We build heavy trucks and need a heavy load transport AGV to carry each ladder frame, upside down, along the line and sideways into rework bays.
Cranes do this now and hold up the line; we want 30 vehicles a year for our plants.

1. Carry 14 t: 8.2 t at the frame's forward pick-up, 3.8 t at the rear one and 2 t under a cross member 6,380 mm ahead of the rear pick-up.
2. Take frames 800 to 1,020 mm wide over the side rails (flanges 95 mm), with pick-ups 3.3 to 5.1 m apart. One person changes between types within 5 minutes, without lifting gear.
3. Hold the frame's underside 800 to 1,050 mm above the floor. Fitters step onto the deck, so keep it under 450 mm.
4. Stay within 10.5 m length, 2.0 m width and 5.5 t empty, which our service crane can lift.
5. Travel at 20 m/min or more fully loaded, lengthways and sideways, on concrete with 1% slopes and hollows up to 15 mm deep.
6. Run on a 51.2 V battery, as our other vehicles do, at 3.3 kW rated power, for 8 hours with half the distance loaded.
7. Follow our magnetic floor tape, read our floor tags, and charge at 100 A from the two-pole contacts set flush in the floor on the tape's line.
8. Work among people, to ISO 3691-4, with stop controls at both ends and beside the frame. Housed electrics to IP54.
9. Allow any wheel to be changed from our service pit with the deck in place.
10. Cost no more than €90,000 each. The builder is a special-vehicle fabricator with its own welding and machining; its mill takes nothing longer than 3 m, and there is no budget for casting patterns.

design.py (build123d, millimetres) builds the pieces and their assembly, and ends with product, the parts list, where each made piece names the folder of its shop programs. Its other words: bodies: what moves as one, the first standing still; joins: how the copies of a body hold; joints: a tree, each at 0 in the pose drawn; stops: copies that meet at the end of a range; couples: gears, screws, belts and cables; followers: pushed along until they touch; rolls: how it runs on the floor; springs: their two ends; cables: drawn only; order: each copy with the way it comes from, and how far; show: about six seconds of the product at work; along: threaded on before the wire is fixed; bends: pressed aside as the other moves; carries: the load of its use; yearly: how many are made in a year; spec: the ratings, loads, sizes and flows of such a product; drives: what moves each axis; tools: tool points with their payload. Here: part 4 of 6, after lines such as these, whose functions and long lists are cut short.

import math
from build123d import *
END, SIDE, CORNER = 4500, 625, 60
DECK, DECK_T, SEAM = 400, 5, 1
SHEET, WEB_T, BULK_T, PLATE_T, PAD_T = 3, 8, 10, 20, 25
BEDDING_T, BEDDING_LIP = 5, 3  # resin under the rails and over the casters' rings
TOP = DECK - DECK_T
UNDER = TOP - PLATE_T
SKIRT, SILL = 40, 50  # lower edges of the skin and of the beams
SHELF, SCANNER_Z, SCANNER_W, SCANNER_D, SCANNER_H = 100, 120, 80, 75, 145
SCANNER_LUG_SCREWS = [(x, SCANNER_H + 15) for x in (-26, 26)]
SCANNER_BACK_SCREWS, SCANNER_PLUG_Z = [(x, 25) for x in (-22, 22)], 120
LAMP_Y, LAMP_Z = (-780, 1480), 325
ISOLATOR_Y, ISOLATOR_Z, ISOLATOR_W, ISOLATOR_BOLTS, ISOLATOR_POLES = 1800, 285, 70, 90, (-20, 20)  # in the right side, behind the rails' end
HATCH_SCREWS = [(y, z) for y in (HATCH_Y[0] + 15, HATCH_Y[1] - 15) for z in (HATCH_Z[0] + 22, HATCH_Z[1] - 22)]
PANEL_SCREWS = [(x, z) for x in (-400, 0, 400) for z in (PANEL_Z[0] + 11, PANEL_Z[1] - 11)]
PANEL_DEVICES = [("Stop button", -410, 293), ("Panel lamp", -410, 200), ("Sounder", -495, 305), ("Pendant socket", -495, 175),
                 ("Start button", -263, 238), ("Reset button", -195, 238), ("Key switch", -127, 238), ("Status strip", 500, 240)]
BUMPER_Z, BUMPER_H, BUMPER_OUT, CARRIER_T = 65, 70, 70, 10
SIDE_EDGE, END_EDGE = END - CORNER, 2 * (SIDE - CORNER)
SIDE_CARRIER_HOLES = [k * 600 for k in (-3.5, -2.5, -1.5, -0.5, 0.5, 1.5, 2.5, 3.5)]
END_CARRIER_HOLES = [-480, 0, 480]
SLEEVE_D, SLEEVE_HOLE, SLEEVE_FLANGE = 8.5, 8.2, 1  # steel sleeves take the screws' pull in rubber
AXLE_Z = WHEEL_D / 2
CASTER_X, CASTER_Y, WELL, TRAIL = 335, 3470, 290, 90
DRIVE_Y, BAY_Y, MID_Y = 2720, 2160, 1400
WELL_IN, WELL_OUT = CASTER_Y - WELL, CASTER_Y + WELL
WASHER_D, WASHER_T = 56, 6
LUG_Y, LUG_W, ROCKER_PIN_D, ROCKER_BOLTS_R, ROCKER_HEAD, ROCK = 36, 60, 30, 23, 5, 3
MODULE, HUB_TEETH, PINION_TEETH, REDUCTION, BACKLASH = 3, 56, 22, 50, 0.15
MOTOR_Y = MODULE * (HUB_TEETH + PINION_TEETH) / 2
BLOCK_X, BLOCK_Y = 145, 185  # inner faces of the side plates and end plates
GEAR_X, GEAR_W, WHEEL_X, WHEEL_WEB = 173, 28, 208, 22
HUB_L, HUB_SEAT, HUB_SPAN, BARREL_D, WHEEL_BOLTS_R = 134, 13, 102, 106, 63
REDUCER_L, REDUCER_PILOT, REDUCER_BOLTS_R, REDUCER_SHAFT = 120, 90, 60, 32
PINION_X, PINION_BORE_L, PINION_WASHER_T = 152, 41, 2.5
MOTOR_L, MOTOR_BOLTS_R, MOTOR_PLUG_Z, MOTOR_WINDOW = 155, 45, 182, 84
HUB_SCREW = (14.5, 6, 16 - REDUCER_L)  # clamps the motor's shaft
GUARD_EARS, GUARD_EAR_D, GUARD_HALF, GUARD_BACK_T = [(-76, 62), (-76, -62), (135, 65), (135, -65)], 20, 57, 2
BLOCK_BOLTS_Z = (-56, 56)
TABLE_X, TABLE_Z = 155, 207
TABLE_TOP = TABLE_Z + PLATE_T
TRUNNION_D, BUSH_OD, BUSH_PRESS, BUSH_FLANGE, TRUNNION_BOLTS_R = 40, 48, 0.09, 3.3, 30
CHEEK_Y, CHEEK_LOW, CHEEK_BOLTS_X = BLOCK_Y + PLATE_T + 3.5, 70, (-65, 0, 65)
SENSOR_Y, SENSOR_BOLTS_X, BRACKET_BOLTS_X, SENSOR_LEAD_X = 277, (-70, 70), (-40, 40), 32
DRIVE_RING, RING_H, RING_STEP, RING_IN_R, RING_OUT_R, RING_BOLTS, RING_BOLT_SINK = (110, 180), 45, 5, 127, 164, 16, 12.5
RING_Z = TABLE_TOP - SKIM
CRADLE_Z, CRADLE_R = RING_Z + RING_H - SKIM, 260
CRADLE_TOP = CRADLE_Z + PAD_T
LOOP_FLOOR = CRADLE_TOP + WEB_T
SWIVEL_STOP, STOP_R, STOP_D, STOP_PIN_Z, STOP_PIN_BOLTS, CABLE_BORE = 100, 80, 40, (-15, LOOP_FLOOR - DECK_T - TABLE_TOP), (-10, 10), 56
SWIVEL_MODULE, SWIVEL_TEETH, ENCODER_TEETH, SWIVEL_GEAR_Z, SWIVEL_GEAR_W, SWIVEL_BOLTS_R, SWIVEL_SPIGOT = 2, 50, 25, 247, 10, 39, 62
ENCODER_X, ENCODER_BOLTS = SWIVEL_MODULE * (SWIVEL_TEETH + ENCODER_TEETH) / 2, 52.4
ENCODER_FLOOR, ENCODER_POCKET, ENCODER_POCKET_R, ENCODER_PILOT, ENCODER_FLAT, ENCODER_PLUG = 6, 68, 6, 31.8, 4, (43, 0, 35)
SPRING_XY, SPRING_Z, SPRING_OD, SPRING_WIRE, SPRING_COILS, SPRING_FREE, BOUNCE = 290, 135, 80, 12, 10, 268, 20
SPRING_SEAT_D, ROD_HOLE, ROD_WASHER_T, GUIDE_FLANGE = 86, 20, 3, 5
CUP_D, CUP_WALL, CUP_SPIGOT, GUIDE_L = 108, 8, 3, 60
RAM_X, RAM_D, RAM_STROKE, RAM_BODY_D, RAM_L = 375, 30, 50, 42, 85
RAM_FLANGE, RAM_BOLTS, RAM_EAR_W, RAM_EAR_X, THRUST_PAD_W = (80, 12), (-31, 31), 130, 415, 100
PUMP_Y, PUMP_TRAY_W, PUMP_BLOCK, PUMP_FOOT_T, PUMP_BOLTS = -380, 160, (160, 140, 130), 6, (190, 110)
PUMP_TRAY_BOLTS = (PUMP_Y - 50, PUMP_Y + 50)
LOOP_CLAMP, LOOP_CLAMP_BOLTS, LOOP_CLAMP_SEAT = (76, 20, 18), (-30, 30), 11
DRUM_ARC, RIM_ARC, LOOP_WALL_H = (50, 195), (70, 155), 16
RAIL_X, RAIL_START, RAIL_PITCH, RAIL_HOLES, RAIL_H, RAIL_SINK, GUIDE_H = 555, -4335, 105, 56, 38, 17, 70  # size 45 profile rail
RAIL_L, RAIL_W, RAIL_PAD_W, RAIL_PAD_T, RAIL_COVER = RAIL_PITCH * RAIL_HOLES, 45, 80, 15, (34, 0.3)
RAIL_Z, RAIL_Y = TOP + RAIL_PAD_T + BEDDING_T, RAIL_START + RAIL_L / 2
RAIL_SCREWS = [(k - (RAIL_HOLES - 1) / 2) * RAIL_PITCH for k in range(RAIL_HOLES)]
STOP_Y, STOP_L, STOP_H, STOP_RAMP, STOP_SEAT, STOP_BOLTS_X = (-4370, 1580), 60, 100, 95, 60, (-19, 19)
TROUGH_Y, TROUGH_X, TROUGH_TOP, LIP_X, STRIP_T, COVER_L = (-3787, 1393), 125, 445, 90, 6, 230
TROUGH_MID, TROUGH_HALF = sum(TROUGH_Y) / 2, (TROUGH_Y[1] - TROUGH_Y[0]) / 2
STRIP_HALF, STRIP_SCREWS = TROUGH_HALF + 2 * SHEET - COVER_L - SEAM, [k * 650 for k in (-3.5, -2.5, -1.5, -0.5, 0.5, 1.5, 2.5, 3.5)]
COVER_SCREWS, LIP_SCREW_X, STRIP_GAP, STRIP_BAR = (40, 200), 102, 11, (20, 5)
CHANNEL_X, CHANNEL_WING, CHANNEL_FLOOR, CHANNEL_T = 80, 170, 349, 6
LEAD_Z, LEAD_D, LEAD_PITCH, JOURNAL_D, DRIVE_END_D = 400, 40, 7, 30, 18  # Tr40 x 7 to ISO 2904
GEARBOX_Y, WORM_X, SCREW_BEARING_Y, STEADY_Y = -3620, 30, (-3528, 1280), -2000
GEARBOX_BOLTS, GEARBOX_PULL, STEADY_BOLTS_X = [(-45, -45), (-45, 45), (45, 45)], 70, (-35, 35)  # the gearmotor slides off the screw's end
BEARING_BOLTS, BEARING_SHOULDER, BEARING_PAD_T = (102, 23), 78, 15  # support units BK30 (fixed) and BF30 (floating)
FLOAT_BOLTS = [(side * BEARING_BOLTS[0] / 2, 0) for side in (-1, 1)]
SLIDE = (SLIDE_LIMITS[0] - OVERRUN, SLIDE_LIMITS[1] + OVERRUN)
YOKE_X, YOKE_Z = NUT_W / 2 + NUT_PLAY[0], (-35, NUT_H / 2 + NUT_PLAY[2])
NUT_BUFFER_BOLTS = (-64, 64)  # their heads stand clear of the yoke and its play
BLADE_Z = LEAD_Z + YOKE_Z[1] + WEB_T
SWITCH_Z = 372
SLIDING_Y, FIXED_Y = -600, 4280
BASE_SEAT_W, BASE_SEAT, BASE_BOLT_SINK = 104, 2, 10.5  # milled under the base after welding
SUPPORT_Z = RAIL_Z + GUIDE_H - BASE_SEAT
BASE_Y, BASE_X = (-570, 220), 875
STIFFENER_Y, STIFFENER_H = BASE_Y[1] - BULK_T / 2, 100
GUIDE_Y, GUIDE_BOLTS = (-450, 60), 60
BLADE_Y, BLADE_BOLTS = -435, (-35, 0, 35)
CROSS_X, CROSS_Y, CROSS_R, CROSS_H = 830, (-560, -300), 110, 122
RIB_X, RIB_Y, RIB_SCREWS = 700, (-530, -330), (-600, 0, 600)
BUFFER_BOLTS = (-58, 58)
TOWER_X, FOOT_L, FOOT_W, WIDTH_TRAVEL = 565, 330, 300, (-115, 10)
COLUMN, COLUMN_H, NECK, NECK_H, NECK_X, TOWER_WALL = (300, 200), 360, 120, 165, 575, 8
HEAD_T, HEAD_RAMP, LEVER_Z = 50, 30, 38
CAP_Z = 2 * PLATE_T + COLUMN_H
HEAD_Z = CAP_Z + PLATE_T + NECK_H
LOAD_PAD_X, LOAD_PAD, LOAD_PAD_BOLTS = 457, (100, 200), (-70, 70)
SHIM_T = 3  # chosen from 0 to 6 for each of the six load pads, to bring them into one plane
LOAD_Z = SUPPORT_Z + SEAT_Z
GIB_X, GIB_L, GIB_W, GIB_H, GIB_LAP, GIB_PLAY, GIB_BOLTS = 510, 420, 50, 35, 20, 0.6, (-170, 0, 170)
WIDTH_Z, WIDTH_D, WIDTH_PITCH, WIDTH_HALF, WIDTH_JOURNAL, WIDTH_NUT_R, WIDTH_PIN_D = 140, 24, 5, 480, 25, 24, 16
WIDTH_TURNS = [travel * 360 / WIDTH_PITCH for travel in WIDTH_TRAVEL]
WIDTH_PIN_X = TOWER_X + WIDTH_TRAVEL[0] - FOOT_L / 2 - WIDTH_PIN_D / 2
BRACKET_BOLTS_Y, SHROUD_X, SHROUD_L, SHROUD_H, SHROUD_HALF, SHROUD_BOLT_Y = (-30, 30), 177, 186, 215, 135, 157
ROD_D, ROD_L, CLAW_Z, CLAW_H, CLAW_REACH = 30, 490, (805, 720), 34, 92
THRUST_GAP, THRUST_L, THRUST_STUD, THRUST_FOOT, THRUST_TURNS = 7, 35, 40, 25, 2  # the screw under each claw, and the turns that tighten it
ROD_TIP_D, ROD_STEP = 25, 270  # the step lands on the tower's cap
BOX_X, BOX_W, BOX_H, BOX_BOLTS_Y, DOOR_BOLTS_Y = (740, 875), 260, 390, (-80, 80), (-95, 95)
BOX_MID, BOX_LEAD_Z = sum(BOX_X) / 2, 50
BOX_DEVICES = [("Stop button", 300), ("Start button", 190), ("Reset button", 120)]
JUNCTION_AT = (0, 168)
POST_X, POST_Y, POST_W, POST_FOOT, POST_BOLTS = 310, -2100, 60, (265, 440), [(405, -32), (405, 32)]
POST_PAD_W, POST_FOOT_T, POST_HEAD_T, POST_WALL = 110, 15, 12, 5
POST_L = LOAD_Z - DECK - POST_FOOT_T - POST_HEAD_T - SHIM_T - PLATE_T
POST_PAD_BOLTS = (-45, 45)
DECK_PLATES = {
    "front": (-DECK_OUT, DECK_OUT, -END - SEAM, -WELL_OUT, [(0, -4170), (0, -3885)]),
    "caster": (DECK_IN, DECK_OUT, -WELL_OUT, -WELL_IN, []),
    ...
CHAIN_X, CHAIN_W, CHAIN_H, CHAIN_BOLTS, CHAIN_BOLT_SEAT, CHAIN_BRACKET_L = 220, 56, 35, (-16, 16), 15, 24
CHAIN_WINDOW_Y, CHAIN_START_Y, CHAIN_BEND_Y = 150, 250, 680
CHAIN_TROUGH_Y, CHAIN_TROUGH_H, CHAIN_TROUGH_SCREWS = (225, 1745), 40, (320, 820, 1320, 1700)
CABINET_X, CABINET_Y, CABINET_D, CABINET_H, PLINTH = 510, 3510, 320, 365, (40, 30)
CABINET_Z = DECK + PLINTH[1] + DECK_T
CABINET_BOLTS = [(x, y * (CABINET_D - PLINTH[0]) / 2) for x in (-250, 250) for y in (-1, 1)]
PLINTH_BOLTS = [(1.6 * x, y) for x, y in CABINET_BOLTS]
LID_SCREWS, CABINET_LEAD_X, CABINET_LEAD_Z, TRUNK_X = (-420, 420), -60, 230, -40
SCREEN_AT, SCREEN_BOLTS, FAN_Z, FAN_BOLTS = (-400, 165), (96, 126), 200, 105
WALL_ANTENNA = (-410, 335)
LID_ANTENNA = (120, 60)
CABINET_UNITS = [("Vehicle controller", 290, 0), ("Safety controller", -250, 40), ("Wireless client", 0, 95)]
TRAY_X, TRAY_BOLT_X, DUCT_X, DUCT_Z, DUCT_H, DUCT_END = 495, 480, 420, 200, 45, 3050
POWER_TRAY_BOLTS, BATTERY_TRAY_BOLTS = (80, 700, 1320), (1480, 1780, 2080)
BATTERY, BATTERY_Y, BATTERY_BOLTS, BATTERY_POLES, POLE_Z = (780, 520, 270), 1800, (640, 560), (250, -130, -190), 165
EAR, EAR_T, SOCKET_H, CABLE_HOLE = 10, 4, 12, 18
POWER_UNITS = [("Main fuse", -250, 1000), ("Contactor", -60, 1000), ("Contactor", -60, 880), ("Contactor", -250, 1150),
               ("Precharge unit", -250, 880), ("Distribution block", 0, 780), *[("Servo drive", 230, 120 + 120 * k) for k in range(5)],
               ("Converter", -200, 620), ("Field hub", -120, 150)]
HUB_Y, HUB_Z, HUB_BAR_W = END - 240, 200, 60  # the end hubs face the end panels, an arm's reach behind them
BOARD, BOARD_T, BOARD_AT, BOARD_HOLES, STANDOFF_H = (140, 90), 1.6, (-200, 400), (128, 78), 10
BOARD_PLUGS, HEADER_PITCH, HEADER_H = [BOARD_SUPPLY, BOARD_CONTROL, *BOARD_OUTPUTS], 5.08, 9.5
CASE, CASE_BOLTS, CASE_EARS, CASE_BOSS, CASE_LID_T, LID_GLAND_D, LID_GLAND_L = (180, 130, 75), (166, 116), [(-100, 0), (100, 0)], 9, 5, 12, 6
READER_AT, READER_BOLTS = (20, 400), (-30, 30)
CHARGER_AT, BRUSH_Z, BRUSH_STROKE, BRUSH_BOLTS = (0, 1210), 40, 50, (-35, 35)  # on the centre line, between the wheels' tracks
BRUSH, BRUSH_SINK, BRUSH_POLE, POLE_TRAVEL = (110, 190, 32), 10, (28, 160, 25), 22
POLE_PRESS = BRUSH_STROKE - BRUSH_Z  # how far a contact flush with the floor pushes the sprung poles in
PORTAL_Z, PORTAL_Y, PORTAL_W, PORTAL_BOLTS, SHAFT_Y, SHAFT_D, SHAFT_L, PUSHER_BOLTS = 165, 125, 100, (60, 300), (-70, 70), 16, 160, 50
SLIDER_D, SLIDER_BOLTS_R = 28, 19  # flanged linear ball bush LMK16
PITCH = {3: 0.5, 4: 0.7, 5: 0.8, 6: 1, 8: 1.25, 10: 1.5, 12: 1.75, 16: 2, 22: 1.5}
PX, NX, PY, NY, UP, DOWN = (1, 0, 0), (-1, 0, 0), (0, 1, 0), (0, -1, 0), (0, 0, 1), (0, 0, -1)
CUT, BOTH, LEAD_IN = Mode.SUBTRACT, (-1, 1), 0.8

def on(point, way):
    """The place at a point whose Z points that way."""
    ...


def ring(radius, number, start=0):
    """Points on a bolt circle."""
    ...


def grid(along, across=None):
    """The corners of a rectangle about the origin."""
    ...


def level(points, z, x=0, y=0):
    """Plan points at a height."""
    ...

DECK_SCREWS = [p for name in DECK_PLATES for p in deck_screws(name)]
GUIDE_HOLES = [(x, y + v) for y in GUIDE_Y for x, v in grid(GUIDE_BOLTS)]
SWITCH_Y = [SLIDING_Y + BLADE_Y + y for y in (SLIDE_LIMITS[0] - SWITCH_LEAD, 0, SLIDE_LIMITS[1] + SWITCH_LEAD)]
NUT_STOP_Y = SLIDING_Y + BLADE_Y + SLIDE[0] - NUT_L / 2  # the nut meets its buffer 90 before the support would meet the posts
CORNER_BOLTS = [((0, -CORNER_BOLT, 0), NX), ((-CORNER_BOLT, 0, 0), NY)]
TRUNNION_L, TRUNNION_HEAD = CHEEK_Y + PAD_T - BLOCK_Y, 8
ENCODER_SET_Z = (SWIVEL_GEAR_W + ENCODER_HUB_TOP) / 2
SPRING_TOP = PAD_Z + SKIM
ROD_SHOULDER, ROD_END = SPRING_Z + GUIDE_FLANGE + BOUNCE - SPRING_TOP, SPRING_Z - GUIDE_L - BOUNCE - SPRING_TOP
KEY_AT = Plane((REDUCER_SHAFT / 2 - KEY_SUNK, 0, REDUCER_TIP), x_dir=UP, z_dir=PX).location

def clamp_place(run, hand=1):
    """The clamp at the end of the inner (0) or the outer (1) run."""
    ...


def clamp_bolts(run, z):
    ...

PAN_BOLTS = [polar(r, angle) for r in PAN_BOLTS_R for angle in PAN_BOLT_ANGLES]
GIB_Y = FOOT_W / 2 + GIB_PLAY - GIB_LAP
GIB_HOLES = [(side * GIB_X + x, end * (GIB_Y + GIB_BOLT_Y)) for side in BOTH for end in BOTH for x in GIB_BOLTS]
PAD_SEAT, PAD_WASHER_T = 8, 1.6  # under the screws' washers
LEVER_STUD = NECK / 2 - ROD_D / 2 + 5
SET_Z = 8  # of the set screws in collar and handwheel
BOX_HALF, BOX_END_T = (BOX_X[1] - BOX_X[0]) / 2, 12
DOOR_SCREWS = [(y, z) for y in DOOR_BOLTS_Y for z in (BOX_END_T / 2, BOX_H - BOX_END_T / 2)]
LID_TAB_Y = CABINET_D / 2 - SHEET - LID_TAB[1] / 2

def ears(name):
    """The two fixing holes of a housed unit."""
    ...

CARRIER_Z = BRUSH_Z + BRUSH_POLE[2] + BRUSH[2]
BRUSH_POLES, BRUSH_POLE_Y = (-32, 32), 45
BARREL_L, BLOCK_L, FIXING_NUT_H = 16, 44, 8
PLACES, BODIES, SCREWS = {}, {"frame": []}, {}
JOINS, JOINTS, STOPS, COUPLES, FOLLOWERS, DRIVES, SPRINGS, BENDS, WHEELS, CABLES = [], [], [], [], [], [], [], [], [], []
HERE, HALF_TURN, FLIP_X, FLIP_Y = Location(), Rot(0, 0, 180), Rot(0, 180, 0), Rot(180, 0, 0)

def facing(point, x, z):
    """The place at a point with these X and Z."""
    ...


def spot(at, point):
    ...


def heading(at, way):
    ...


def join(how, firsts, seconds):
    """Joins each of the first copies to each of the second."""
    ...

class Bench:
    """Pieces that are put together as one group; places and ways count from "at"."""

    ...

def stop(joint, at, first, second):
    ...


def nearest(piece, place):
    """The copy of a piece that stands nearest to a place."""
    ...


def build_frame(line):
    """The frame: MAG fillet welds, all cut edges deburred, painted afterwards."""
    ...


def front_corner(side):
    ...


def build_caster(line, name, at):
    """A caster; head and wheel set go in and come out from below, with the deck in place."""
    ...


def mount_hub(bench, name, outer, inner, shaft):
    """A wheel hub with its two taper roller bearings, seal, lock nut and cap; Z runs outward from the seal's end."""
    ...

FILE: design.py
def build_wheel_drive(unit, name, rocker, axle):
    """One side of a drive unit: side plate with reducer and motor, hub, pinion, guard and wheel. Z runs outward, X toward the motor."""
    wheel, pinion, rotor = f"{name} wheel", f"{name} pinion", f"{name} rotor"
    face, shaft = BLOCK_X + PLATE_T, Pos(MOTOR_Y, 0, BLOCK_X)
    keyed, below = shaft * Rot(0, 0, 180 / PINION_TEETH), shaft * HALF_TURN  # the clamp screw is reached from below
    side = unit.aside(f"{name} side")
    case, output, sun = (side.copies(piece, [place], body)[0] for piece, place, body in
                         (("Reducer case", below, rocker), ("Reducer output", keyed, pinion), ("Reducer input", below, rotor)))
    side.step([case, output, sun])
    motor = side.unit([("Wheel motor case", rocker), ("Wheel motor rotor", rotor)], shaft * Pos(0, 0, -REDUCER_L), DOWN, 60)
    side.turned(below).screw("Cap", 5, 16, [HUB_SCREW], PY, rotor, 60)
    join("clamp", [sun], motor[1:])
    side.screw("Cap", 6, 20, level(ring(MOTOR_BOLTS_R, 4, 45), BLOCK_X - REDUCER_L - 10, MOTOR_Y), DOWN)
    side.put("Pinion key", keyed * KEY_AT, heading(keyed, PX), 20, pinion)
    plate = side.put("Side plate", Pos(0, 0, BLOCK_X), UP, 80)
    side.screw("Button", 8, 35, level(ring(REDUCER_BOLTS_R, 4, 45), face, MOTOR_Y), UP)
    join("press", plate, side.put("Window plug", Pos(-MOTOR_Y, 0, face), UP, 20))
    small = side.put("Drive pinion", keyed * Pos(0, 0, PINION_X - BLOCK_X), UP, 60, pinion)
    side.put("Pinion washer", Pos(MOTOR_Y, 0, PINION_X + PINION_BORE_L), UP, 20, pinion)
    side.screw("Button", 10, 25, [(MOTOR_Y, 0, PINION_X + PINION_BORE_L + PINION_WASHER_T)], UP, pinion)
    unit.add(side, UP, 330)
    yield plate[0]
    unit.put("Guard back", Pos(0, 0, face), UP, 160)
    hub = mount_hub(unit.turned(Pos(0, 0, GEAR_X)), f"{name} hub", wheel, rocker, axle)
    unit.put("Gear guard", Pos(0, 0, face + GUARD_BACK_T), UP, 160)
    unit.screw("Cap", 5, 16, level(GUARD_EARS, face + GUARD_BACK_T + 5), UP)
    tread = unit.unit([("Drive wheel tread", wheel), ("Drive wheel centre", wheel)], Pos(0, 0, WHEEL_X), UP, 120)[0]
    unit.screw("Cap", 12, 45, level(ring(WHEEL_BOLTS_R, 6), WHEEL_X + WHEEL_WEB), UP, wheel)
    for body, x in ((wheel, 0), (pinion, MOTOR_Y), (rotor, MOTOR_Y)):
        JOINTS.append({"name": body, "type": "hinge", "on": rocker, "moves": body, "at": spot(unit.at, (x, 0, GEAR_X)), "axis": list(PX)})
    COUPLES.append({"follows": pinion, "drive": wheel, "ratio": -HUB_TEETH / PINION_TEETH, "between": [small[0], hub]})
    COUPLES.append({"follows": rotor, "drive": pinion, "ratio": REDUCTION, "between": [sun, output], "unit": True})
    # Rated: 800 W at 3600 rpm are 2.12 N m, x 127.3 x 0.92. Peak: 7.65 N m at 57 A for the 3 s that swing the casters, 360 N m on the reducer.
    DRIVES.append({"joint": wheel, "by": motor, "rated": 248, "peak": 895, "speed": 170, "brake": True})
    WHEELS.append([wheel, tread])
    yield None


def fit_loop_guide(unit, name, hand, table, cradle):
    """The cable loop's fixed pan and turning carrier, on the side toward the vehicle's middle; for the other hand the pieces are turned over."""
    over = HERE if hand > 0 else FLIP_Y
    handed = lambda points, z: [(x, hand * y, z) for x, y, *_ in points]
    for run, body, floor, thickness, wall, arc, bolts, length in (
            (1, cradle, "Loop pan", WEB_T, "Loop rim", RIM_ARC, PAN_BOLTS, 20),
            (0, table, "Loop carrier", DECK_T, "Loop drum", DRUM_ARC, [(STOP_R + x, 0) for x in STOP_PIN_BOLTS], 16)):
        guide = unit.aside(f"{name} {floor.lower()}", body=body)
        join("weld", guide.put(floor, Pos(0, 0, LOOP_FLOOR - thickness / 2) * over),
             guide.put(wall, Pos(0, 0, LOOP_FLOOR + LOOP_WALL_H / 2) * over * Rot(0, 0, arc[0]), UP, 30))
        unit.add(guide, UP, 60)
        unit.screw("Button", 5, 16, handed(bolts, LOOP_FLOOR), UP, body)
        unit.put("Loop clamp", Pos(0, 0, LOOP_FLOOR) * clamp_place(run, hand), UP, 30, body)
        unit.screw("Cap", 5, length, handed(clamp_bolts(run, 0), LOOP_FLOOR + LOOP_CLAMP_SEAT), UP, body, 35)


def build_drive_unit(line, name, at, outboard):
    rocker, table, cradle, counter = (f"{name} {part}" for part in ("rocker", "turntable", "cradle", "encoder"))
    unit = line.aside(f"{name} drive unit", at, rocker)
    outward = facing((0, 0, AXLE_Z), PY, PX)
    axle = unit.put("Drive axle", outward)
    sides = [build_wheel_drive(unit.turned(turn * outward), f"{name} {hand}", rocker, axle) for hand, turn in (("right", HERE), ("left", HALF_TURN))]
    plates = [next(side) for side in sides]
    ends = [unit.turned(turn * facing((0, 0, AXLE_Z), NX, PY)) for turn in (HERE, HALF_TURN)]
    for k, end in enumerate(ends):
        wall = end.aside(f"{name} end plate {k + 1}")
        join("press", wall.put("Block end plate", Pos(0, 0, BLOCK_Y)), wall.put("Rock bush", Pos(0, 0, BLOCK_Y + PLATE_T), UP, 30))
        end.add(wall, UP, 50)
        end.screw("Cap", 12, 35, [(side * (BLOCK_X + PLATE_T / 2), z, BLOCK_Y + PLATE_T) for side in BOTH for z in BLOCK_BOLTS_Z], UP)
    for side in sides:
        next(side)

    top = unit.aside(f"{name} turntable", HALF_TURN, table)
    plate = top.put("Turntable", Pos(0, 0, TABLE_Z))
    post = top.put("Swivel stop pin", Pos(-STOP_R, 0, TABLE_TOP), UP, 40)
    join("weld", plate, post)
    wheel = top.put("Swivel gear", Pos(0, 0, TABLE_TOP), UP, 40)
    top.screw("Cap", 6, 30, level(ring(SWIVEL_BOLTS_R, 3), TABLE_Z), DOWN)
    top.unit([("Slewing inner ring", table), ("Slewing outer ring", cradle)], Pos(0, 0, RING_Z), UP, 80)
    top.screw("Cap", 12, 40, level(ring(RING_IN_R, RING_BOLTS, 180 / RING_BOLTS), TABLE_Z), DOWN)
    for turn in (HERE, HALF_TURN):
        end = top.turned(turn)
        cheek = end.put("Cheek", facing((0, CHEEK_Y, AXLE_Z), NX, PY), DOWN, 30)
        join("press", cheek, end.put("Cable bush", on((-SENSOR_LEAD_X, CHEEK_Y + PAD_T, MOTOR_PLUG_Z), PY), PY, 15))
        end.screw("Cap", 12, 40, [(x, CHEEK_Y + PAD_T / 2, TABLE_TOP) for x in CHEEK_BOLTS_X], UP)
    unit.add(top, UP, 200)
    for end in ends:
        end.put("Trunnion", Pos(0, 0, CHEEK_Y + PAD_T), UP, 60, table)
        end.screw("Cap", 8, 25, level(ring(TRUNNION_BOLTS_R, 3, 90), CHEEK_Y + PAD_T + TRUNNION_HEAD), UP, table)
    for k, turn in enumerate((HERE, HALF_TURN)):
        end = unit.turned(turn)
        sensor = end.aside(f"{name} guide sensor {k + 1}", body=table)
        sensor.put("Sensor bracket", Pos(0, 0, CHEEK_LOW))
        sensor.put("Guide sensor", Pos(0, SENSOR_Y, CHEEK_LOW - DECK_T), DOWN, 30)
        sensor.screw("Cap", 5, 12, [(x, SENSOR_Y, CHEEK_LOW) for x in SENSOR_BOLTS_X], UP)
        end.add(sensor, DOWN, 80)
        end.screw("Cap", 6, 16, [(x, CHEEK_Y + PAD_T / 2, CHEEK_LOW - DECK_T) for x in BRACKET_BOLTS_X], DOWN, table)

    corners = grid(2 * SPRING_XY)
    upper = unit.aside(f"{name} cradle", HALF_TURN, cradle)
    spider = upper.put("Cradle", Pos(0, 0, CRADLE_Z))
    cups = upper.put("Spring cup", [Pos(x, y, SPRING_Z - CUP_SPIGOT) for x, y in corners], DOWN, 30)
    floors = upper.put("Cup floor", [Pos(x, y, SPRING_Z) for x, y in corners], DOWN, 30)
    bushes = upper.put("Guide bush", [Pos(x, y, SPRING_Z) for x, y in corners], UP, 230)
    for cup, floor, bush in zip(cups, floors, bushes):
        join("weld", [cup], spider + [floor])
        join("press", [floor], [bush])
    upper.unit([("Encoder case", cradle), ("Encoder shaft", counter)], Pos(ENCODER_X, 0, CRADLE_Z + ENCODER_FLOOR), UP, 60)
    PLACES["Encoder case"][-1] *= Rot(0, 0, -90 * outboard)  # its plug looks to the vehicle's end
    upper.screw("Cap", 5, 12, level(grid(ENCODER_BOLTS), CRADLE_Z + ENCODER_FLOOR + 6, ENCODER_X), UP)
    small = upper.put("Encoder pinion", Pos(ENCODER_X, 0, SWIVEL_GEAR_Z), DOWN, 40, counter)
    upper.screw("Set", 5, 10, [(ENCODER_X + ENCODER_FLAT + 10, 0, SWIVEL_GEAR_Z + ENCODER_SET_Z)], PX, counter)
    unit.add(upper, UP, 250)
    unit.screw("Cap", 12, 30, level(ring(RING_OUT_R, RING_BOLTS, 180 / RING_BOLTS), CRADLE_TOP - RING_BOLT_SINK), UP, cradle)
    fit_loop_guide(unit, name, -outboard, table, cradle)
    for side, hand in ((-1, "left"), (1, "right")):  # the oil pushes each plunger against its pad; it is not fastened there, and so takes little side load
        ram, place = f"{name} {hand} ram", (side * RAM_X, 0, CRADLE_TOP)
        cylinder, plunger = unit.unit([("Ram barrel", cradle), ("Ram plunger", ram)], Pos(place), UP, 100)
        unit.joint(ram, "slide", cradle, ram, place, UP, range=[-RAM_STROKE / 2, RAM_STROKE / 2], holds_by="load")
        FOLLOWERS.append({"joint": ram, "between": [plunger, nearest("Thrust pad", at * Pos(place))], "toward": 1})
        for way in BOTH:
            stop(ram, way * RAM_STROKE / 2, plunger, cylinder)
    unit.screw("Cap", 6, 25, [(side * RAM_X, y, CRADLE_TOP + RAM_FLANGE[1]) for side in BOTH for y in RAM_BOLTS], UP, cradle)
    springs = unit.put("Suspension spring", [Pos(x, y, SPRING_Z) for x, y in corners], UP, 180, cradle)
    SPRINGS.extend({"copy": copy, "from": [cradle, spot(at, (x, y, SPRING_Z))], "to": ["frame", spot(at, (x, y, SPRING_TOP))]} for copy, (x, y) in zip(springs, corners))

    # The rods float 2 each way in their pads and are tightened last, so that the unit's own bushes place them.
    # The peak push bends each with 880 N m, which its M16 holds shut, of class 12.9 on a 300 HV washer.
    # The lower screws take 13 of thread before the springs touch, and draw the unit up the other 31.
    bay = line.turned(at)
    rods = bay.put("Guide rod", [HALF_TURN * Pos(x, y, SPRING_TOP) for x, y in corners], DOWN, 350)
    bay.put("Rod washer", [Pos(x, y, UNDER) for x, y in corners], UP, 60)
    bay.screw("Cap", 16, 50, level(corners, UNDER + ROD_WASHER_T), UP)
    line.add(unit, DOWN, 400)
    washers = bay.put("End washer", [HALF_TURN * Pos(x, y, SPRING_TOP + ROD_END - WASHER_T) for x, y in corners], DOWN, 60)
    bay.screw("Cap", 12, 50, level(corners, SPRING_TOP + ROD_END - WASHER_T), DOWN)

    unit.joint(f"{name} suspension", "slide", "frame", cradle, (0, 0, CRADLE_Z), UP, range=[-BOUNCE, BOUNCE])
    unit.joint(f"{name} swivel", "hinge", cradle, table, (0, 0, RING_Z), UP, range=[-SWIVEL_STOP, SWIVEL_STOP])  # steered by its two wheels' difference
    unit.joint(f"{name} rock", "hinge", table, rocker, (0, 0, AXLE_Z), PY, range=[-ROCK, ROCK])  # follows an uneven floor
    upper.joint(counter, "hinge", cradle, counter, (ENCODER_X, 0, SWIVEL_GEAR_Z), UP)
    COUPLES.append({"follows": counter, "drive": f"{name} swivel", "ratio": -SWIVEL_TEETH / ENCODER_TEETH, "between": [small[0], wheel[0]]})
    stop(f"{name} suspension", -BOUNCE, floors[0], washers[0])
    stop(f"{name} suspension", BOUNCE, bushes[0], rods[0])
    for way, side_plate in zip(BOTH, plates):
        stop(f"{name} swivel", way * SWIVEL_STOP, post[0], spider[0])
        stop(f"{name} rock", way * ROCK, side_plate, plate[0])


def fit_unit(bench, name, place):
    """A housed unit with its two screws."""
    names = bench.put(name, place, heading(place, UP), 60)
    bench.turned(place).screw("Cap", 5, 10, level(ears(name), EAR_T), UP)
    return names


POLES_IN = {"plus pole": POLE_PRESS, "minus pole": POLE_PRESS}


def build_trays(line):
    tray = line.aside("power tray")
    tray.put("Power tray", Pos(0, 0, SILL))
    for name, x, y in POWER_UNITS:
        fit_unit(tray, name, Pos(x, y, SILL))
    board = tray.turned(Pos(*BOARD_AT, SILL))
    board.put("Board case", HERE, UP, 60)
    board.screw("Cap", 5, 10, level(CASE_EARS, EAR_T), UP)
    board.put("Standoff", [Pos(*p, CASE_BOSS) for p in grid(*BOARD_HOLES)], UP, 50)
    board.put("Output board", Pos(0, 0, CASE_BOSS + STANDOFF_H), UP, 50)
    board.screw("Cap", 3, 6, level(grid(*BOARD_HOLES), CASE_BOSS + STANDOFF_H + BOARD_T), UP, travel=40)
    board.put("Board lid", Pos(0, 0, CASE[2]), UP, 30)
    board.screw("Cap", 4, 12, level(grid(*CASE_BOLTS), CASE[2] + CASE_LID_T), UP)
    board.put("Lid gland", [Pos(*p, CASE[2] + CASE_LID_T) for p in BOARD_PLUGS], UP, 15)
    tray.put("Tag reader", Pos(*READER_AT, SILL - DECK_T), DOWN, 40)
    tray.screw("Cap", 5, 12, [(READER_AT[0] + x, READER_AT[1], SILL) for x in READER_BOLTS], UP)

    head = tray.aside("charging head", Pos(*CHARGER_AT))
    head.put("Charger portal", HERE)
    head.put("Linear bush", [Pos(0, y, PORTAL_Z) for y in SHAFT_Y], UP, 50)
    head.screw("Cap", 4, 10, [p for y in SHAFT_Y for p in level(ring(SLIDER_BOLTS_R, 4, 45), PORTAL_Z + 6, y=y)], UP)
    pusher = head.copies("Brush pusher case", [Pos(0, 0, PORTAL_Z)]) + head.copies("Brush pusher rod", [Pos(0, 0, CARRIER_Z + BULK_T)], "brush")
    head.step(pusher, UP, 120)
    head.screw("Cap", 5, 12, level(grid(PUSHER_BOLTS), PORTAL_Z + 6), UP)
    slider = head.aside("brush carrier", body="brush")
    slider.put("Brush carrier", Pos(0, 0, CARRIER_Z))
    slider.put("Brush shaft", [Pos(0, y, CARRIER_Z + BULK_T) for y in SHAFT_Y], UP, 30)
    slider.screw("Countersunk", 6, 20, [(0, y, CARRIER_Z) for y in SHAFT_Y], DOWN)
    head.add(slider, DOWN, 220)
    head.screw("Countersunk", 6, 20, [(0, 0, CARRIER_Z)], DOWN, "brush")
    holder = head.copies("Charging brush", [Pos(0, 0, CARRIER_Z)], "brush")
    poles = [head.copies("Brush pole", [Pos(x, 0, BRUSH_Z)], name)[0] for name, x in zip(POLES_IN, BRUSH_POLES)]
    head.step(holder + poles, DOWN, 80)
    head.screw("Cap", 6, 30, [(0, y, CARRIER_Z - BRUSH[2] + BRUSH_SINK) for y in BRUSH_BOLTS], DOWN, "brush", 70)
    tray.add(head, UP, 300)
    tray.screw("Cap", 5, 10, level(grid(*PORTAL_BOLTS), SILL + DECK_T, *CHARGER_AT), UP)
    head.joint("brush", "slide", "frame", "brush", (0, 0, CARRIER_Z), DOWN, range=[0, BRUSH_STROKE], after=POLES_IN)  # the floor pushes the poles in
    for name, x, pole in zip(POLES_IN, BRUSH_POLES, poles):
        head.joint(name, "slide", "brush", name, (x, 0, BRUSH_Z), UP, range=[0, POLE_TRAVEL], holds_by="load")
        for at in (0, POLE_TRAVEL):
            stop(name, at, pole, holder[0])
    DRIVES.append({"joint": "brush", "by": pusher, "rated": 150, "peak": 200, "speed": 10, "brake": True})
    line.add(tray, DOWN, 350)
    line.screw("Button", 10, 20, [(side * TRAY_BOLT_X, y, SILL - DECK_T) for side in BOTH for y in POWER_TRAY_BOLTS], DOWN)

    pack = line.aside("battery tray")
    pack.put("Battery tray", Pos(0, 0, SILL))
    pack.put("Battery", Pos(0, BATTERY_Y, SILL), UP, 50)
    pack.screw("Cap", 8, 16, level(grid(*BATTERY_BOLTS), SILL + 6, y=BATTERY_Y), UP)
    line.add(pack, DOWN, 350)
    line.screw("Button", 10, 25, [(side * TRAY_BOLT_X, y, SILL - WEB_T) for side in BOTH for y in BATTERY_TRAY_BOLTS], DOWN)

    pump = line.aside("pump tray")
    pump.put("Pump tray", Pos(0, 0, SILL))
    pump.put("Hydraulic power pack", Pos(0, PUMP_Y, SILL), UP, 50)
    pump.screw("Cap", 8, 16, level(grid(*PUMP_BOLTS), SILL + PUMP_FOOT_T, y=PUMP_Y), UP)
    line.add(pump, DOWN, 350)
    line.screw("Button", 10, 25, [(side * TRAY_BOLT_X, y, SILL - WEB_T) for side in BOTH for y in PUMP_TRAY_BOLTS], DOWN)


def fit_buffer(bench, piece, places, bolts=BUFFER_BOLTS):
    """Rubber buffers on a face that looks to -Y, each on two sleeves."""
    names, holes = bench.put(piece, [Pos(x, 0, 0) for x in places], NY, 30), [x + u for x in places for u in bolts]
    bench.put("Screw sleeve", [on((x, -PLATE_T, 0), NY) for x in holes], NY, 25)
    bench.screw("Button", 6, 30, [(x, -PLATE_T - SLEEVE_FLANGE, 0) for x in holes], NY)
    return names


def build_slide(line):
    along = facing((0, 0, LEAD_Z), PX, PY)
    drive = line.aside("lead screw", body="lead screw")
    screw = drive.copies("Lead screw", [along]) + drive.copies("Lead nut", [Pos(0, SLIDING_Y + BLADE_Y, LEAD_Z)], "sliding support")
    drive.step(screw)
    for housing, inner, y, way in zip(("Screw bearing housing", "Floating bearing housing"), ("Screw bearing inner", "Floating bearing"), SCREW_BEARING_Y, (NY, PY)):
        parts = drive.copies(housing, [Pos(0, y, LEAD_Z)], "frame") + drive.copies(inner, [along * Pos(0, 0, y)])
        join("press", screw[:1], drive.step(parts, way, 200)[1:])  # light fits, held by the units' own lock nut and circlip
    drive.put("Parallel key", facing((DRIVE_END_D / 2 - 3.5, GEARBOX_Y, LEAD_Z), PY, PX), PX, 30)
    motor = drive.copies("Slide gearmotor case", [Pos(0, GEARBOX_Y, LEAD_Z)], "frame") + drive.copies("Slide gearmotor output", [along * Pos(0, 0, GEARBOX_Y)])
    drive.step(motor, NY, 100)
    buffer = fit_buffer(line.turned(Pos(0, NUT_STOP_Y - PLATE_T, LEAD_Z) * HALF_TURN), "Nut buffer", [0], NUT_BUFFER_BOLTS)
    stop("support slide", SLIDE[0], screw[1], buffer[0])
    line.put("Screw steady", Pos(0, STEADY_Y, CHANNEL_FLOOR), UP, 120)
    line.screw("Cap", 8, 25, [(x, STEADY_Y, CHANNEL_FLOOR - CHANNEL_T) for x in STEADY_BOLTS_X], DOWN)
    line.put("Limit switch", [on((-CHANNEL_X - CHANNEL_T, y, SWITCH_Z), NX) for y in SWITCH_Y], NX, 50)
    line.add(drive, UP, 300)
    line.screw("Cap", 6, 12, level(GEARBOX_BOLTS, CHANNEL_FLOOR + 6, y=GEARBOX_Y), UP)
    for holes, y in zip((grid(*BEARING_BOLTS), FLOAT_BOLTS), SCREW_BEARING_Y):
        line.screw("Cap", 10, 100, level(holes, CHANNEL_FLOOR + BEARING_SHOULDER, y=y), UP)
    yoke = line.aside("nut yoke", Pos(0, SLIDING_Y + BLADE_Y, 0), "sliding support")
    roof, blade = yoke.put("Yoke roof", Pos(0, 0, BLADE_Z)), yoke.put("Nut blade", Pos(0, 0, BLADE_Z), UP, 30)
    join("weld", roof, blade + yoke.put("Yoke cheek", [Pos(side * (YOKE_X + BULK_T / 2), 0, LEAD_Z) for side in BOTH], DOWN, 30))
    line.add(yoke, UP, 100)
    for side, turn, pad in ((-1, HALF_TURN, "Rail pad-1"), (1, HERE, "Rail pad-2")):
        line.pour("Rail bedding", Pos(side * RAIL_X, RAIL_Y, RAIL_Z - BEDDING_T), pad)
        rail = line.put("Profile rail", Pos(side * RAIL_X, RAIL_Y, RAIL_Z), UP, 100)
        line.screw("Cap", 12, 40, [(side * RAIL_X, RAIL_Y + y, RAIL_Z + RAIL_H - RAIL_SINK) for y in RAIL_SCREWS], UP)
        join("glue", rail, line.put("Rail cover strip", Pos(side * RAIL_X, RAIL_Y, RAIL_Z + RAIL_H), UP, 20))
        BENDS.append(line.put("Slot strip", Pos(0, TROUGH_MID, TROUGH_TOP) * turn, (side, 0, 0), 50) + blade)
        line.put("Strip bar", Pos(side * LIP_SCREW_X, TROUGH_MID, TROUGH_TOP + STRIP_T), UP, 50)
    line.screw("Button", 5, 16, [(side * LIP_SCREW_X, TROUGH_MID + y, TROUGH_TOP + STRIP_T + STRIP_BAR[1]) for side in BOTH for y in STRIP_SCREWS], UP)
    line.joint("support slide", "slide", "frame", "sliding support", (0, SLIDING_Y, SUPPORT_Z), PY, range=list(SLIDE))
    line.joint("lead screw", "hinge", "frame", "lead screw", (0, GEARBOX_Y, LEAD_Z), PY)
    COUPLES.append({"follows": "lead screw", "drive": "support slide", "ratio": -360 / LEAD_PITCH, "between": screw, "unit": True})
    DRIVES.append({"joint": "support slide", "by": motor, "rated": 4000, "peak": 8000, "speed": 25, "brake": True})  # 1.27 N m x 14 x 0.75, screw 35%


def fit_devices(bench, devices, back):
    """Panel devices at their places on a panel's face, each with its nut behind."""
    for piece, place in devices:
        bench.put(piece, place, heading(place, UP), BLOCK_L + 5)
    bench.put("Fixing nut", [place * Pos(0, 0, -back) for _, place in devices], heading(devices[0][1], DOWN), BLOCK_L + 5)


def fit_gland(bench, point, way, wall, piece="Cable gland"):
    gland = bench.turned(on(point, way))
    gland.put(piece, HERE, UP, 20)
    gland.put("Gland nut", Pos(0, 0, -wall), DOWN, 60)


def fit_chain_bracket(bench, y, z):
    bench.put("Chain bracket", Pos(CHAIN_X, y, z), UP, 50)
    bench.screw("Cap", 5, 20, [(CHAIN_X + x, y, z + CHAIN_BOLT_SEAT) for x in CHAIN_BOLTS], UP, travel=45)


def panel_place(x, z):
    return facing((x, -END - SHEET, z), PX, NY)


def hub_place():
    return facing((0, -HUB_Y, HUB_Z), PX, NY)


SCANNER_AT, ISOLATOR_AT = front_corner(-1) * Pos(0, 0, SCANNER_Z), facing((SIDE, ISOLATOR_Y, ISOLATOR_Z), PY, PX)

def build_skin(line):
    line.put("Isolator", ISOLATOR_AT, PX, 90)
    line.turned(ISOLATOR_AT).screw("Button", 5, 12, level(grid(ISOLATOR_BOLTS), EAR_T), UP)
    for k, turn in enumerate((HERE, HALF_TURN)):
        end = line.turned(turn)
        fit_unit(end, "Field hub", hub_place())
        scanner = end.turned(SCANNER_AT)
        scanner.unit([("Scanner body", None), ("Scanner window", None), ("Scanner display", None)], HERE, PY, 40)
        scanner.screw("Button", 5, 10, [(x, SHEET, z) for x, z in SCANNER_LUG_SCREWS], PY)
        scanner.screw("Cap", 5, 16, [(x, -WEB_T, z) for x, z in SCANNER_BACK_SCREWS], NY, travel=300)
        panel = end.aside(f"end panel {k + 1}")
        panel.put("End panel", Pos(0, -END, 0))
        fit_devices(panel, [(piece, panel_place(x, z)) for piece, x, z in PANEL_DEVICES], SHEET)
        end.add(panel, NY, 80)
        end.screw("Button", 5, 10, [(x, -END - SHEET, z) for x, z in PANEL_SCREWS], NY)
        bars = [("End", facing((0, -END, BUMPER_Z), NY, UP), END_CARRIER_HOLES, PY)]
        bars += [("Side", Pos(SIDE, half * SIDE_EDGE / 2, BUMPER_Z), SIDE_CARRIER_HOLES, (0, half, 0)) for half in BOTH]
        for kind, place, holes, way in bars:
            bar = end.turned(place)
            bar.put(f"{kind} carrier", HERE, PX, 30)
            bar.screw("Countersunk", 6, 16, [(CARRIER_T, y, 0) for y in holes], PX)
            bar.put(f"{kind} contact edge", HERE, way, SIDE_EDGE if kind == "Side" else END_EDGE)
        end.put("Signal lamp", [on((SIDE, y * (1 - 2 * k), LAMP_Z), PX) for y in LAMP_Y], PX, BLOCK_L + 5)
        line.put("Side hatch", Pos((SIDE, -SIDE - SHEET)[k], 0, 0), (1 - 2 * k, 0, 0), 30)
        line.screw("Button", 5, 10, [((1 - 2 * k) * (SIDE + SHEET), y, z) for y, z in HATCH_SCREWS], (1 - 2 * k, 0, 0))
    for turn in (HERE, HALF_TURN):
        for side, angle in ((-1, 90), (1, 0)):
            corner = line.turned(turn * Pos(side * SIDE, END, BUMPER_Z) * Rot(0, 0, angle))
            corner.put("Contact corner", HERE, (1, 1, 0), 80)
            for point, way in CORNER_BOLTS:
                corner.screw("Cap", 6, 16, [Vector(point) + Vector(way) * WEB_T], way)

    def across(name):
        """A plate of the right side, turned round to lie on the left."""
        return Pos(0, DECK_PLATES[name][2] + DECK_PLATES[name][3], 0) * HALF_TURN

    deck = line.turned(Pos(0, 0, DECK))
    for piece, places in (("Front deck plate", [HERE]), ("Caster deck plate", [HERE, across("caster")]), ("Right drive deck plate", [HERE]), ("Left drive deck plate", [HERE]),
                          ("Short deck plate", [HERE, across("short")]), ("Long deck plate", [HERE, across("long"), HALF_TURN]), ("Cable deck plate", [HERE]),
                          ("Battery deck plate", [HERE]), ("Rear drive deck plate", [HERE]), ("Rear deck plate", [HERE])):
        plates = deck.put(piece, places, UP, 100)
        if not piece.startswith("Rear"):  # behind the rails the deck stays bare
            for plate, board in zip(plates, deck.put(piece.replace("plate", "board"), places, UP, 100)):
                join("glue", [plate], [board])
    plinth = deck.aside("plinth")
    plinth.put("Cabinet deck plate", HERE)
    plinth.put("Plinth bar", [Pos(0, CABINET_Y + y, 0) for x, y in PLINTH_BOLTS if x > 0], UP, 30)
    plinth.screw("Cap", 8, 16, level(PLINTH_BOLTS, -DECK_T, y=CABINET_Y), DOWN)
    deck.add(plinth, UP, 100)
    deck.put("Chain trough", Pos(CHAIN_X, 0, 0), UP, 60)
    deck.screw("Countersunk", 6, 12, [(CHAIN_X, y, DECK_T) for y in CHAIN_TROUGH_SCREWS], UP)
    fit_chain_bracket(deck, CHAIN_START_Y, DECK_T)
    line.screw("Countersunk", 6, 12, level(sorted({(side * x, y) for x, y in DECK_SCREWS for side in BOTH}), DECK), UP, travel=60)
    for turn in (HERE, HALF_TURN):
        end = line.turned(Pos(0, TROUGH_MID, TROUGH_TOP) * turn * Pos(0, -TROUGH_HALF, 0))
        end.put("Screw cover", HERE, UP, 60)
        end.screw("Button", 5, 8, [(side * LIP_SCREW_X, y, SHEET) for side in BOTH for y in COVER_SCREWS], UP)
    for y in GUIDE_Y:
        line.put("Rail block", [Pos(side * RAIL_X, SLIDING_Y + y, RAIL_Z) for side in BOTH], PY, RAIL_START + RAIL_L - SLIDING_Y - y + 80, "sliding support")
    for y, turn in zip(STOP_Y, (HERE, HALF_TURN)):  # the front pair keeps the blocks on the rails while the support is off its nut
        line.put("Rail stop", [Pos(side * RAIL_X, y, TOP) * turn for side in BOTH], UP, 50)
        line.screw("Cap", 12, 80, [(side * RAIL_X + x, y, TOP + STOP_SEAT) for side in BOTH for x in STOP_BOLTS_X], UP)


def fit_pad(bench, piece, packing, holes):
    """A load pad on its shim, with washers and screws."""
    bench.put(packing, HERE, UP, 30)
    pad = bench.put(piece, Pos(0, 0, SHIM_T), UP, 30)
    bench.put("Pad washer", [Pos(0, y, SHIM_T + PAD_SEAT) for y in holes], UP, 20)
    bench.screw("Cap", 8, 25, [(0, y, SHIM_T + PAD_SEAT + PAD_WASHER_T) for y in holes], UP)
    return pad


def build_tower(side, name, claw_z):
    """A tower on its support; X runs outward."""
    rod, thrust = f"{name} hold-down", f"{name} thrust screw"
    tower = side.aside(name, body=name)
    foot = tower.put("Tower foot", Pos(TOWER_X, 0, PLATE_T))
    column = tower.put("Tower column", Pos(TOWER_X, 0, 2 * PLATE_T), UP, 30)
    cap = tower.put("Tower cap", Pos(TOWER_X, 0, CAP_Z), UP, 30)
    neck = tower.put("Tower neck", Pos(NECK_X, 0, CAP_Z + PLATE_T), UP, 30)
    head = tower.put("Tower head", Pos(NECK_X, 0, HEAD_Z), UP, 30)
    join("weld", column, foot + cap)
    join("weld", neck, cap + head)
    pad = fit_pad(tower.turned(Pos(LOAD_PAD_X, 0, CAP_Z + PLATE_T)), "Load pad", "Pad shim", LOAD_PAD_BOLTS)
    holder = tower.aside(rod, Pos(NECK_X, 0, claw_z), rod)
    bar = holder.put("Holddown rod", HERE)
    claw = holder.put("Claw", HERE, UP, 30)
    join("weld", bar, claw)
    knob = holder.put("Thrust screw", on((CLAW_REACH, 0, -THRUST_GAP), DOWN), DOWN, THRUST_STUD, thrust)
    tower.add(holder, UP, ROD_L)
    lever = tower.put("Clamping lever", facing((NECK_X + ROD_D / 2 + LEVER_STUD, 0, HEAD_Z + LEVER_Z), DOWN, PX), PX, 60)
    side.add(tower, PX, 450)
    lowest, out = CAP_Z + PLATE_T + ROD_STEP - claw_z, HEAD_Z + HEAD_T + ROD_L - claw_z
    tower.joint(rod, "turn-slide", name, rod, (NECK_X, 0, claw_z), UP, range={"slide": [lowest, out], "turn": [-180, 180]}, comes_out=True,
                holds_by=lever + bar)
    stop(f"{rod}.slide", lowest, bar[0], cap[0])
    home = -360 * THRUST_GAP / PITCH[12]
    holder.joint(thrust, "screw", rod, thrust, (CLAW_REACH, 0, 0), DOWN, pitch=PITCH[12], range=[home, home + 360 * THRUST_STUD / PITCH[12]], comes_out=True)
    stop(thrust, home, knob[0], claw[0])
    return foot[0], pad[0]


def door_place(z):
    return facing((BOX_X[1], 0, PLATE_T + z), PY, PX)


def build_support(line, name, at, body, claw_z):
    """A crosswise support with its two towers; gives their load pads."""
    support, screw = line.aside(name, at, body), f"{name} width screw"
    base = support.put("Support base", HERE)
    join("weld", base, support.put("Base rib", [Pos(0, y, PLATE_T) for y in RIB_Y], UP, 30))
    join("weld", base, support.put("Base stiffener", [Pos(0, end * STIFFENER_Y, PLATE_T) for end in BOTH], UP, 30))
    pins = support.screw("Cap", 10, 16, [(side * WIDTH_PIN_X, 0, PLATE_T) for side in (1, -1)], UP)  # their heads stop the towers
    spindle = support.aside(screw, facing((0, 0, WIDTH_Z), PY, PX), screw)
    bracket = spindle.put("Width bracket", Pos(0, 0, -PAD_T / 2), body=body)
    join("press", bracket, spindle.put("Width bush", Pos(0, 0, -PAD_T / 2), UP, 40, body))
    shaft = spindle.put("Width screw", HERE, UP, WIDTH_HALF + 30)
    for piece, way, rim in (("Handwheel", 1, 22), ("Set collar", -1, 20)):
        spindle.put(piece, Pos(0, 0, way * (PAD_T / 2 + 0.1)) * (HERE if way > 0 else FLIP_X), (0, 0, way), WIDTH_HALF)
        spindle.screw("Set", 8, 10, [(0, WIDTH_JOURNAL / 2 - 0.02 + 10, way * (PAD_T / 2 + 0.1 + SET_Z))], PY)
    hands = [(f"{name} right tower", HERE, 1), (f"{name} left tower", HALF_TURN, -1)]
    flange = facing((TOWER_X - COLUMN[0] / 2, 0, WIDTH_Z), NY, NX)
    nuts = []
    for tower, turn, way in hands:
        ends = support.turned(turn)
        ends.steps = spindle.steps
        nuts += ends.put("Width nut", flange, PX, 100, tower)
    support.add(spindle, UP, 100)
    support.screw("Countersunk", 10, 35, [(0, y, 0) for y in BRACKET_BOLTS_Y], DOWN)
    support.put("Gib", [Pos(side * GIB_X, end * GIB_Y, PLATE_T) * (HERE if end > 0 else HALF_TURN) for side in BOTH for end in BOTH], UP, 50)
    support.screw("Cap", 10, 50, level(GIB_HOLES, PLATE_T + GIB_H), UP)
    line.add(support, UP, 200)
    support = line.turned(at)
    support.body = body
    support.screw("Cap", 10, 20, [(side * RAIL_X + x, y, PLATE_T - BASE_BOLT_SINK) for side in BOTH for x, y in GUIDE_HOLES], UP)
    if body != "frame":
        fit_chain_bracket(support, STIFFENER_Y, PLATE_T + STIFFENER_H)
        support.screw("Cap", 8, 40, [(0, BLADE_Y + y, PLATE_T) for y in BLADE_BOLTS], UP)
        _, rear = [fit_buffer(support.turned(Pos(0, y, PLATE_T / 2) * turn), "Rail buffer", [-RAIL_X, RAIL_X]) for y, turn in zip(BASE_Y, (HERE, HALF_TURN))]
        stop("support slide", SLIDE[1], rear[0], "Rail stop-4")
    support.joint(f"{name} width", "hinge", body, screw, (0, 0, WIDTH_Z), PX, range=WIDTH_TURNS)
    pads = []
    for (tower, turn, way), nut, pin in zip(hands, nuts, pins):
        side = support.turned(turn)
        foot, pad = build_tower(side, tower, claw_z)
        pads.append(pad)
        side.turned(flange).screw("Cap", 6, 20, level(ring(WIDTH_NUT_R, 3, 90), 12), UP, tower)
        side.joint(tower, "slide", body, tower, (TOWER_X, 0, PLATE_T), PX, range=list(WIDTH_TRAVEL))
        COUPLES.append({"follows": tower, "drive": f"{name} width", "ratio": WIDTH_PITCH / 360, "between": [nut, shaft[0]], "unit": True})
        side.put("Screw shroud", Pos(SHROUD_X, 0, PLATE_T), UP, 250)
        side.screw("Button", 5, 10, [(SHROUD_X, end * SHROUD_BOLT_Y, PLATE_T + SHEET) for end in BOTH], UP)
        box = side.aside(f"{tower} box", Pos(BOX_MID, 0, PLATE_T))
        wall = box.put("Right box wall" if way > 0 else "Left box wall", HERE)
        join("weld", wall, box.put("Box floor", HERE, DOWN, 30) + box.put("Box roof", Pos(0, 0, BOX_H - BOX_END_T), UP, 30))
        fit_gland(box, (0, way * BOX_W / 2, BOX_LEAD_Z), (0, way, 0), SHEET)
        side.add(box, PX, 200)
        stop(tower, WIDTH_TRAVEL[0], foot, pin)
        stop(tower, WIDTH_TRAVEL[1], foot, wall[0])
        side.screw("Cap", 8, 30, [(BOX_MID, y, 0) for y in BOX_BOLTS_Y], DOWN)
        door = side.aside(f"{tower} door")
        door.put("Box door", Pos(BOX_X[1] - SHEET, 0, PLATE_T))
        fit_devices(door, [(piece, door_place(z)) for piece, z in BOX_DEVICES], SHEET)
        side.add(door, PX, 80)
        side.screw("Button", 4, 10, [(BOX_X[1], y, PLATE_T + z) for y, z in DOOR_SCREWS], PX)
    fit_unit(support, "Junction box", Pos(*JUNCTION_AT, PLATE_T))
    cover = support.aside(f"{name} cover", Pos(0, 0, PLATE_T + SEAM))
    lid = cover.put("Cross cover lid", Pos(0, 0, CROSS_H - SEAM))
    wall, back = cover.put("Cross cover wall", HERE, DOWN, 30), cover.put("Cross cover back", HERE, DOWN, 150)
    join("weld", lid, wall + back)
    join("weld", wall, back)
    support.add(cover, UP, 150)
    support.screw("Button", 5, 12, [(x, y, PLATE_T + CROSS_H + SHEET) for x in RIB_SCREWS for y in RIB_Y], UP)
    return pads


def build_post(line, name, turn):
    side = line.turned(Pos(0, POST_Y, DECK) * turn)
    post, top = side.aside(name), POST_FOOT_T + POST_L
    foot = post.put("Post foot", HERE)
    tube = post.put("Post tube", Pos(POST_X, 0, POST_FOOT_T), UP, 30)
    gusset = post.put("Post gusset", Pos(POST_X + POST_W / 2, 0, POST_FOOT_T), PX, 100)
    join("weld", tube, foot + gusset + post.put("Post head", Pos(POST_X, 0, top), UP, 30))
    join("weld", gusset, foot)
    pad = fit_pad(post.turned(Pos(POST_X, 0, top + POST_HEAD_T)), "Post load pad", "Post shim", POST_PAD_BOLTS)
    side.add(post, UP, 100)
    side.screw("Cap", 16, 35, level(POST_BOLTS, POST_FOOT_T), UP)
    return pad[0]


CABINET_AT = Pos(0, CABINET_Y, CABINET_Z)
SCREEN_PLACE = facing((SCREEN_AT[0], -CABINET_D / 2, SCREEN_AT[1]), PX, NY)


def fan_place(side):
    return facing((side * (CABINET_X - SHEET), 0, FAN_Z), PY, (-side, 0, 0))


def build_cabinet(line):
    box = line.aside("cabinet", CABINET_AT)
    floor, wall = box.put("Cabinet floor", HERE), box.put("Cabinet wall", HERE, UP, 30)
    back = box.put("Cabinet back", HERE, PY, 30)
    bars = box.put("Lid tab", [Pos(x, end * LID_TAB_Y, CABINET_H) for end in BOTH for x in LID_SCREWS], UP, 30)
    join("weld", floor, wall + back)
    join("weld", wall, back + bars[:2])
    join("weld", back, bars[2:])
    fit_gland(box, (TRUNK_X, 0, 0), UP, DECK_T)
    fit_gland(box, (CABINET_LEAD_X, CABINET_D / 2, CABINET_LEAD_Z), PY, SHEET)
    fit_gland(box, (WALL_ANTENNA[0], -CABINET_D / 2, WALL_ANTENNA[1]), NY, SHEET, "Antenna")
    for name, x, y in CABINET_UNITS:
        fit_unit(box, name, Pos(x, y, 0))
    box.put("Touch screen", SCREEN_PLACE, NY, 50)
    box.turned(SCREEN_PLACE).screw("Button", 3, 10, level(grid(*SCREEN_BOLTS), 6), UP)
    for side in BOTH:
        box.put("Cabinet fan", fan_place(side), UP, 250)
        box.turned(fan_place(side)).screw("Button", 4, 10, level(grid(FAN_BOLTS), -SHEET), DOWN)
    base = line.turned(CABINET_AT)
    line.add(box, UP, 100)
    base.screw("Cap", 8, 16, level(CABINET_BOLTS, 0), UP)
    lid = base.aside("cabinet lid", Pos(0, 0, CABINET_H))
    lid.put("Cabinet lid", HERE)
    fit_gland(lid, (*LID_ANTENNA, SHEET), UP, SHEET, "Antenna")
    base.add(lid, UP, 50)
    base.screw("Button", 5, 10, [(x, end * LID_TAB_Y, CABINET_H + SHEET) for x in LID_SCREWS for end in BOTH], UP)


SLIDING_AT, FIXED_AT = Pos(0, SLIDING_Y, SUPPORT_Z), Pos(0, FIXED_Y, SUPPORT_Z)
UNIT_AT = {"front": Pos(0, -DRIVE_Y, 0), "rear": Pos(0, DRIVE_Y, 0)}
LINE = Bench("vehicle")
build_frame(LINE)
for end_name, end_way in (("front", -1), ("rear", 1)):
    for hand_name, hand_way in (("left", -1), ("right", 1)):
        build_caster(LINE, f"{end_name} {hand_name} caster", Pos(hand_way * CASTER_X, end_way * CASTER_Y, 0))
    build_drive_unit(LINE, end_name, UNIT_AT[end_name], end_way)
build_slide(LINE)
build_trays(LINE)
build_skin(LINE)
build_cabinet(LINE)
SLIDING_PADS = build_support(LINE, "sliding", SLIDING_AT, "sliding support", CLAW_Z[0])
FIXED_PADS = build_support(LINE, "fixed", FIXED_AT, "frame", CLAW_Z[1])
POST_PADS = [build_post(LINE, "right post", HERE), build_post(LINE, "left post", HALF_TURN)]
LINE.put("Truck frame", HERE, UP, 600, "load")
LINE.joint("load", "slide", "frame", "load", (0, 0, LOAD_Z), UP, range=[0, 600], loose=True)  # no guide, a crane lifts it off


# ---------------------------------------------------------------- cables

# Rails
#   51.2 V battery, 304 Ah: lockable isolator in the right side, which cuts every rail; 150 A fuse, contactors 1 and 2 in series (the precharge unit lies across 2),
#     distribution block; 35 mm2.
#   51.2 V charging, 100 A: 150 A brush, contactor 3, 125 A fuse; 25 mm2.
#   24 V, 15 A: converter behind the 10 A control fuse, to the output board and the middle hub; trunks carry it with CAN and the safety bus to both end hubs and the cabinet.
# Loads and inputs
#   4 wheel motors (19 A, limited to 57 A peak), each with brake and encoder: a servo drive each, and a 14 mm hybrid cable of 4 x 4 mm2 with two screened pairs.
#   Slide motor (10 A, limited to 20 A peak) with brake and encoder: a servo drive and a 10 mm hybrid cable of 4 x 1 mm2.
#   Hydraulic power pack (10 A while it pumps): a 15 A branch of the distribution block and 2 x 2.5 mm2; its valves and pressure sensors: the drives' CAN line.
#   Contactors (0.2 A): one four-core lead each from the middle hub; a safety output switches both ends of the coil, a safety input reads the mirror contact.
#     A contactor that has not dropped bars the reset.
#   Precharge relay (0.1 A) and brush actuator (0.9 A): output board, switched by the middle hub. The board is no part of the stop circuit.
#     With the brush raised, the actuator's upper end switch puts 24 V through the board on an input of that hub; without it the wheels are not released.
#   Limit switches, side lamps, tag reader, sliding support's stop and push buttons: middle hub. Battery management: the drives' CAN line.
#   Scanner, contact edges, panel devices, guide sensors, swivel encoder, strain sensor: the hub of their end. Each contact corner is in series with a side edge.
#   Fixed support's stop and push buttons: safety controller. Screen, fans, wireless client with its two antennas: vehicle controller.
# Wheel load
#   A strain sensor on each inner well wall gives the casters' load; with the rams' pressure that is the weight on the end, and the pack sets each unit to a third of it.
#   Seat valves hold the pressure through a stop or a loss of power. It is let down whenever the vehicle parks, so a crane never unloads it with the rams pressed.
#   Until the pressure is reached speed is held to 0.1 m/s.
# Stopping
#   Two scanners stand out from opposite corners; each sees 275 degrees and 9 m, along one end and one whole side.
#   Their fields reach 0.8 m from the body in the way of travel: 0.25 for the overhang of supports and load, 0.24 to stop from 0.44 m/s, the rest as reserve.
#   A scanner ramps the drives down at 0.5 m/s2, watched by the safety controller; the brakes close at rest, and the vehicle goes on when the field is clear.
#   A stop button or contact edge ramps all five drives down at 0.8 m/s2 (safe stop 1), takes their torque off, opens contactors 1 and 2 and needs a reset.
#     Laden that takes 15 kN from wheels that carry 56 to 62, a friction of 0.27. The brakes stop a moving vehicle only if the ramp or the supply fails.
#   With the fields muted (docking, pendant) speed is safely limited to 0.1 m/s, and edges and corners switch after 5 mm. It stops 17 mm on,
#     with the bumper still 48 out from the body; the scanners stand out 43, the stop buttons 37.
#   The support slides only unloaded, and within 300 mm of either end only while a start button on it is held.

# Cables are tied to trays and walls every 300 and run in split conduit over edges; ties and conduit are left out

RED, BLACK, ORANGE, GREY_LEAD, VIOLET = "red rubber", "black rubber", "#e0701c rubber", "grey rubber", "#6a3f9a rubber"
OVER_LIP = DUCT_Z + DUCT_H + 18
CROSSING_Y, OVER_WHEELS = WELL_IN - 55, 275
LOOP_Z = LOOP_FLOOR + LOOP_CLAMP[2] / 2
HOSE_D, HOSE_X, HOSE_Z = 10, DUCT_X - 7, 235
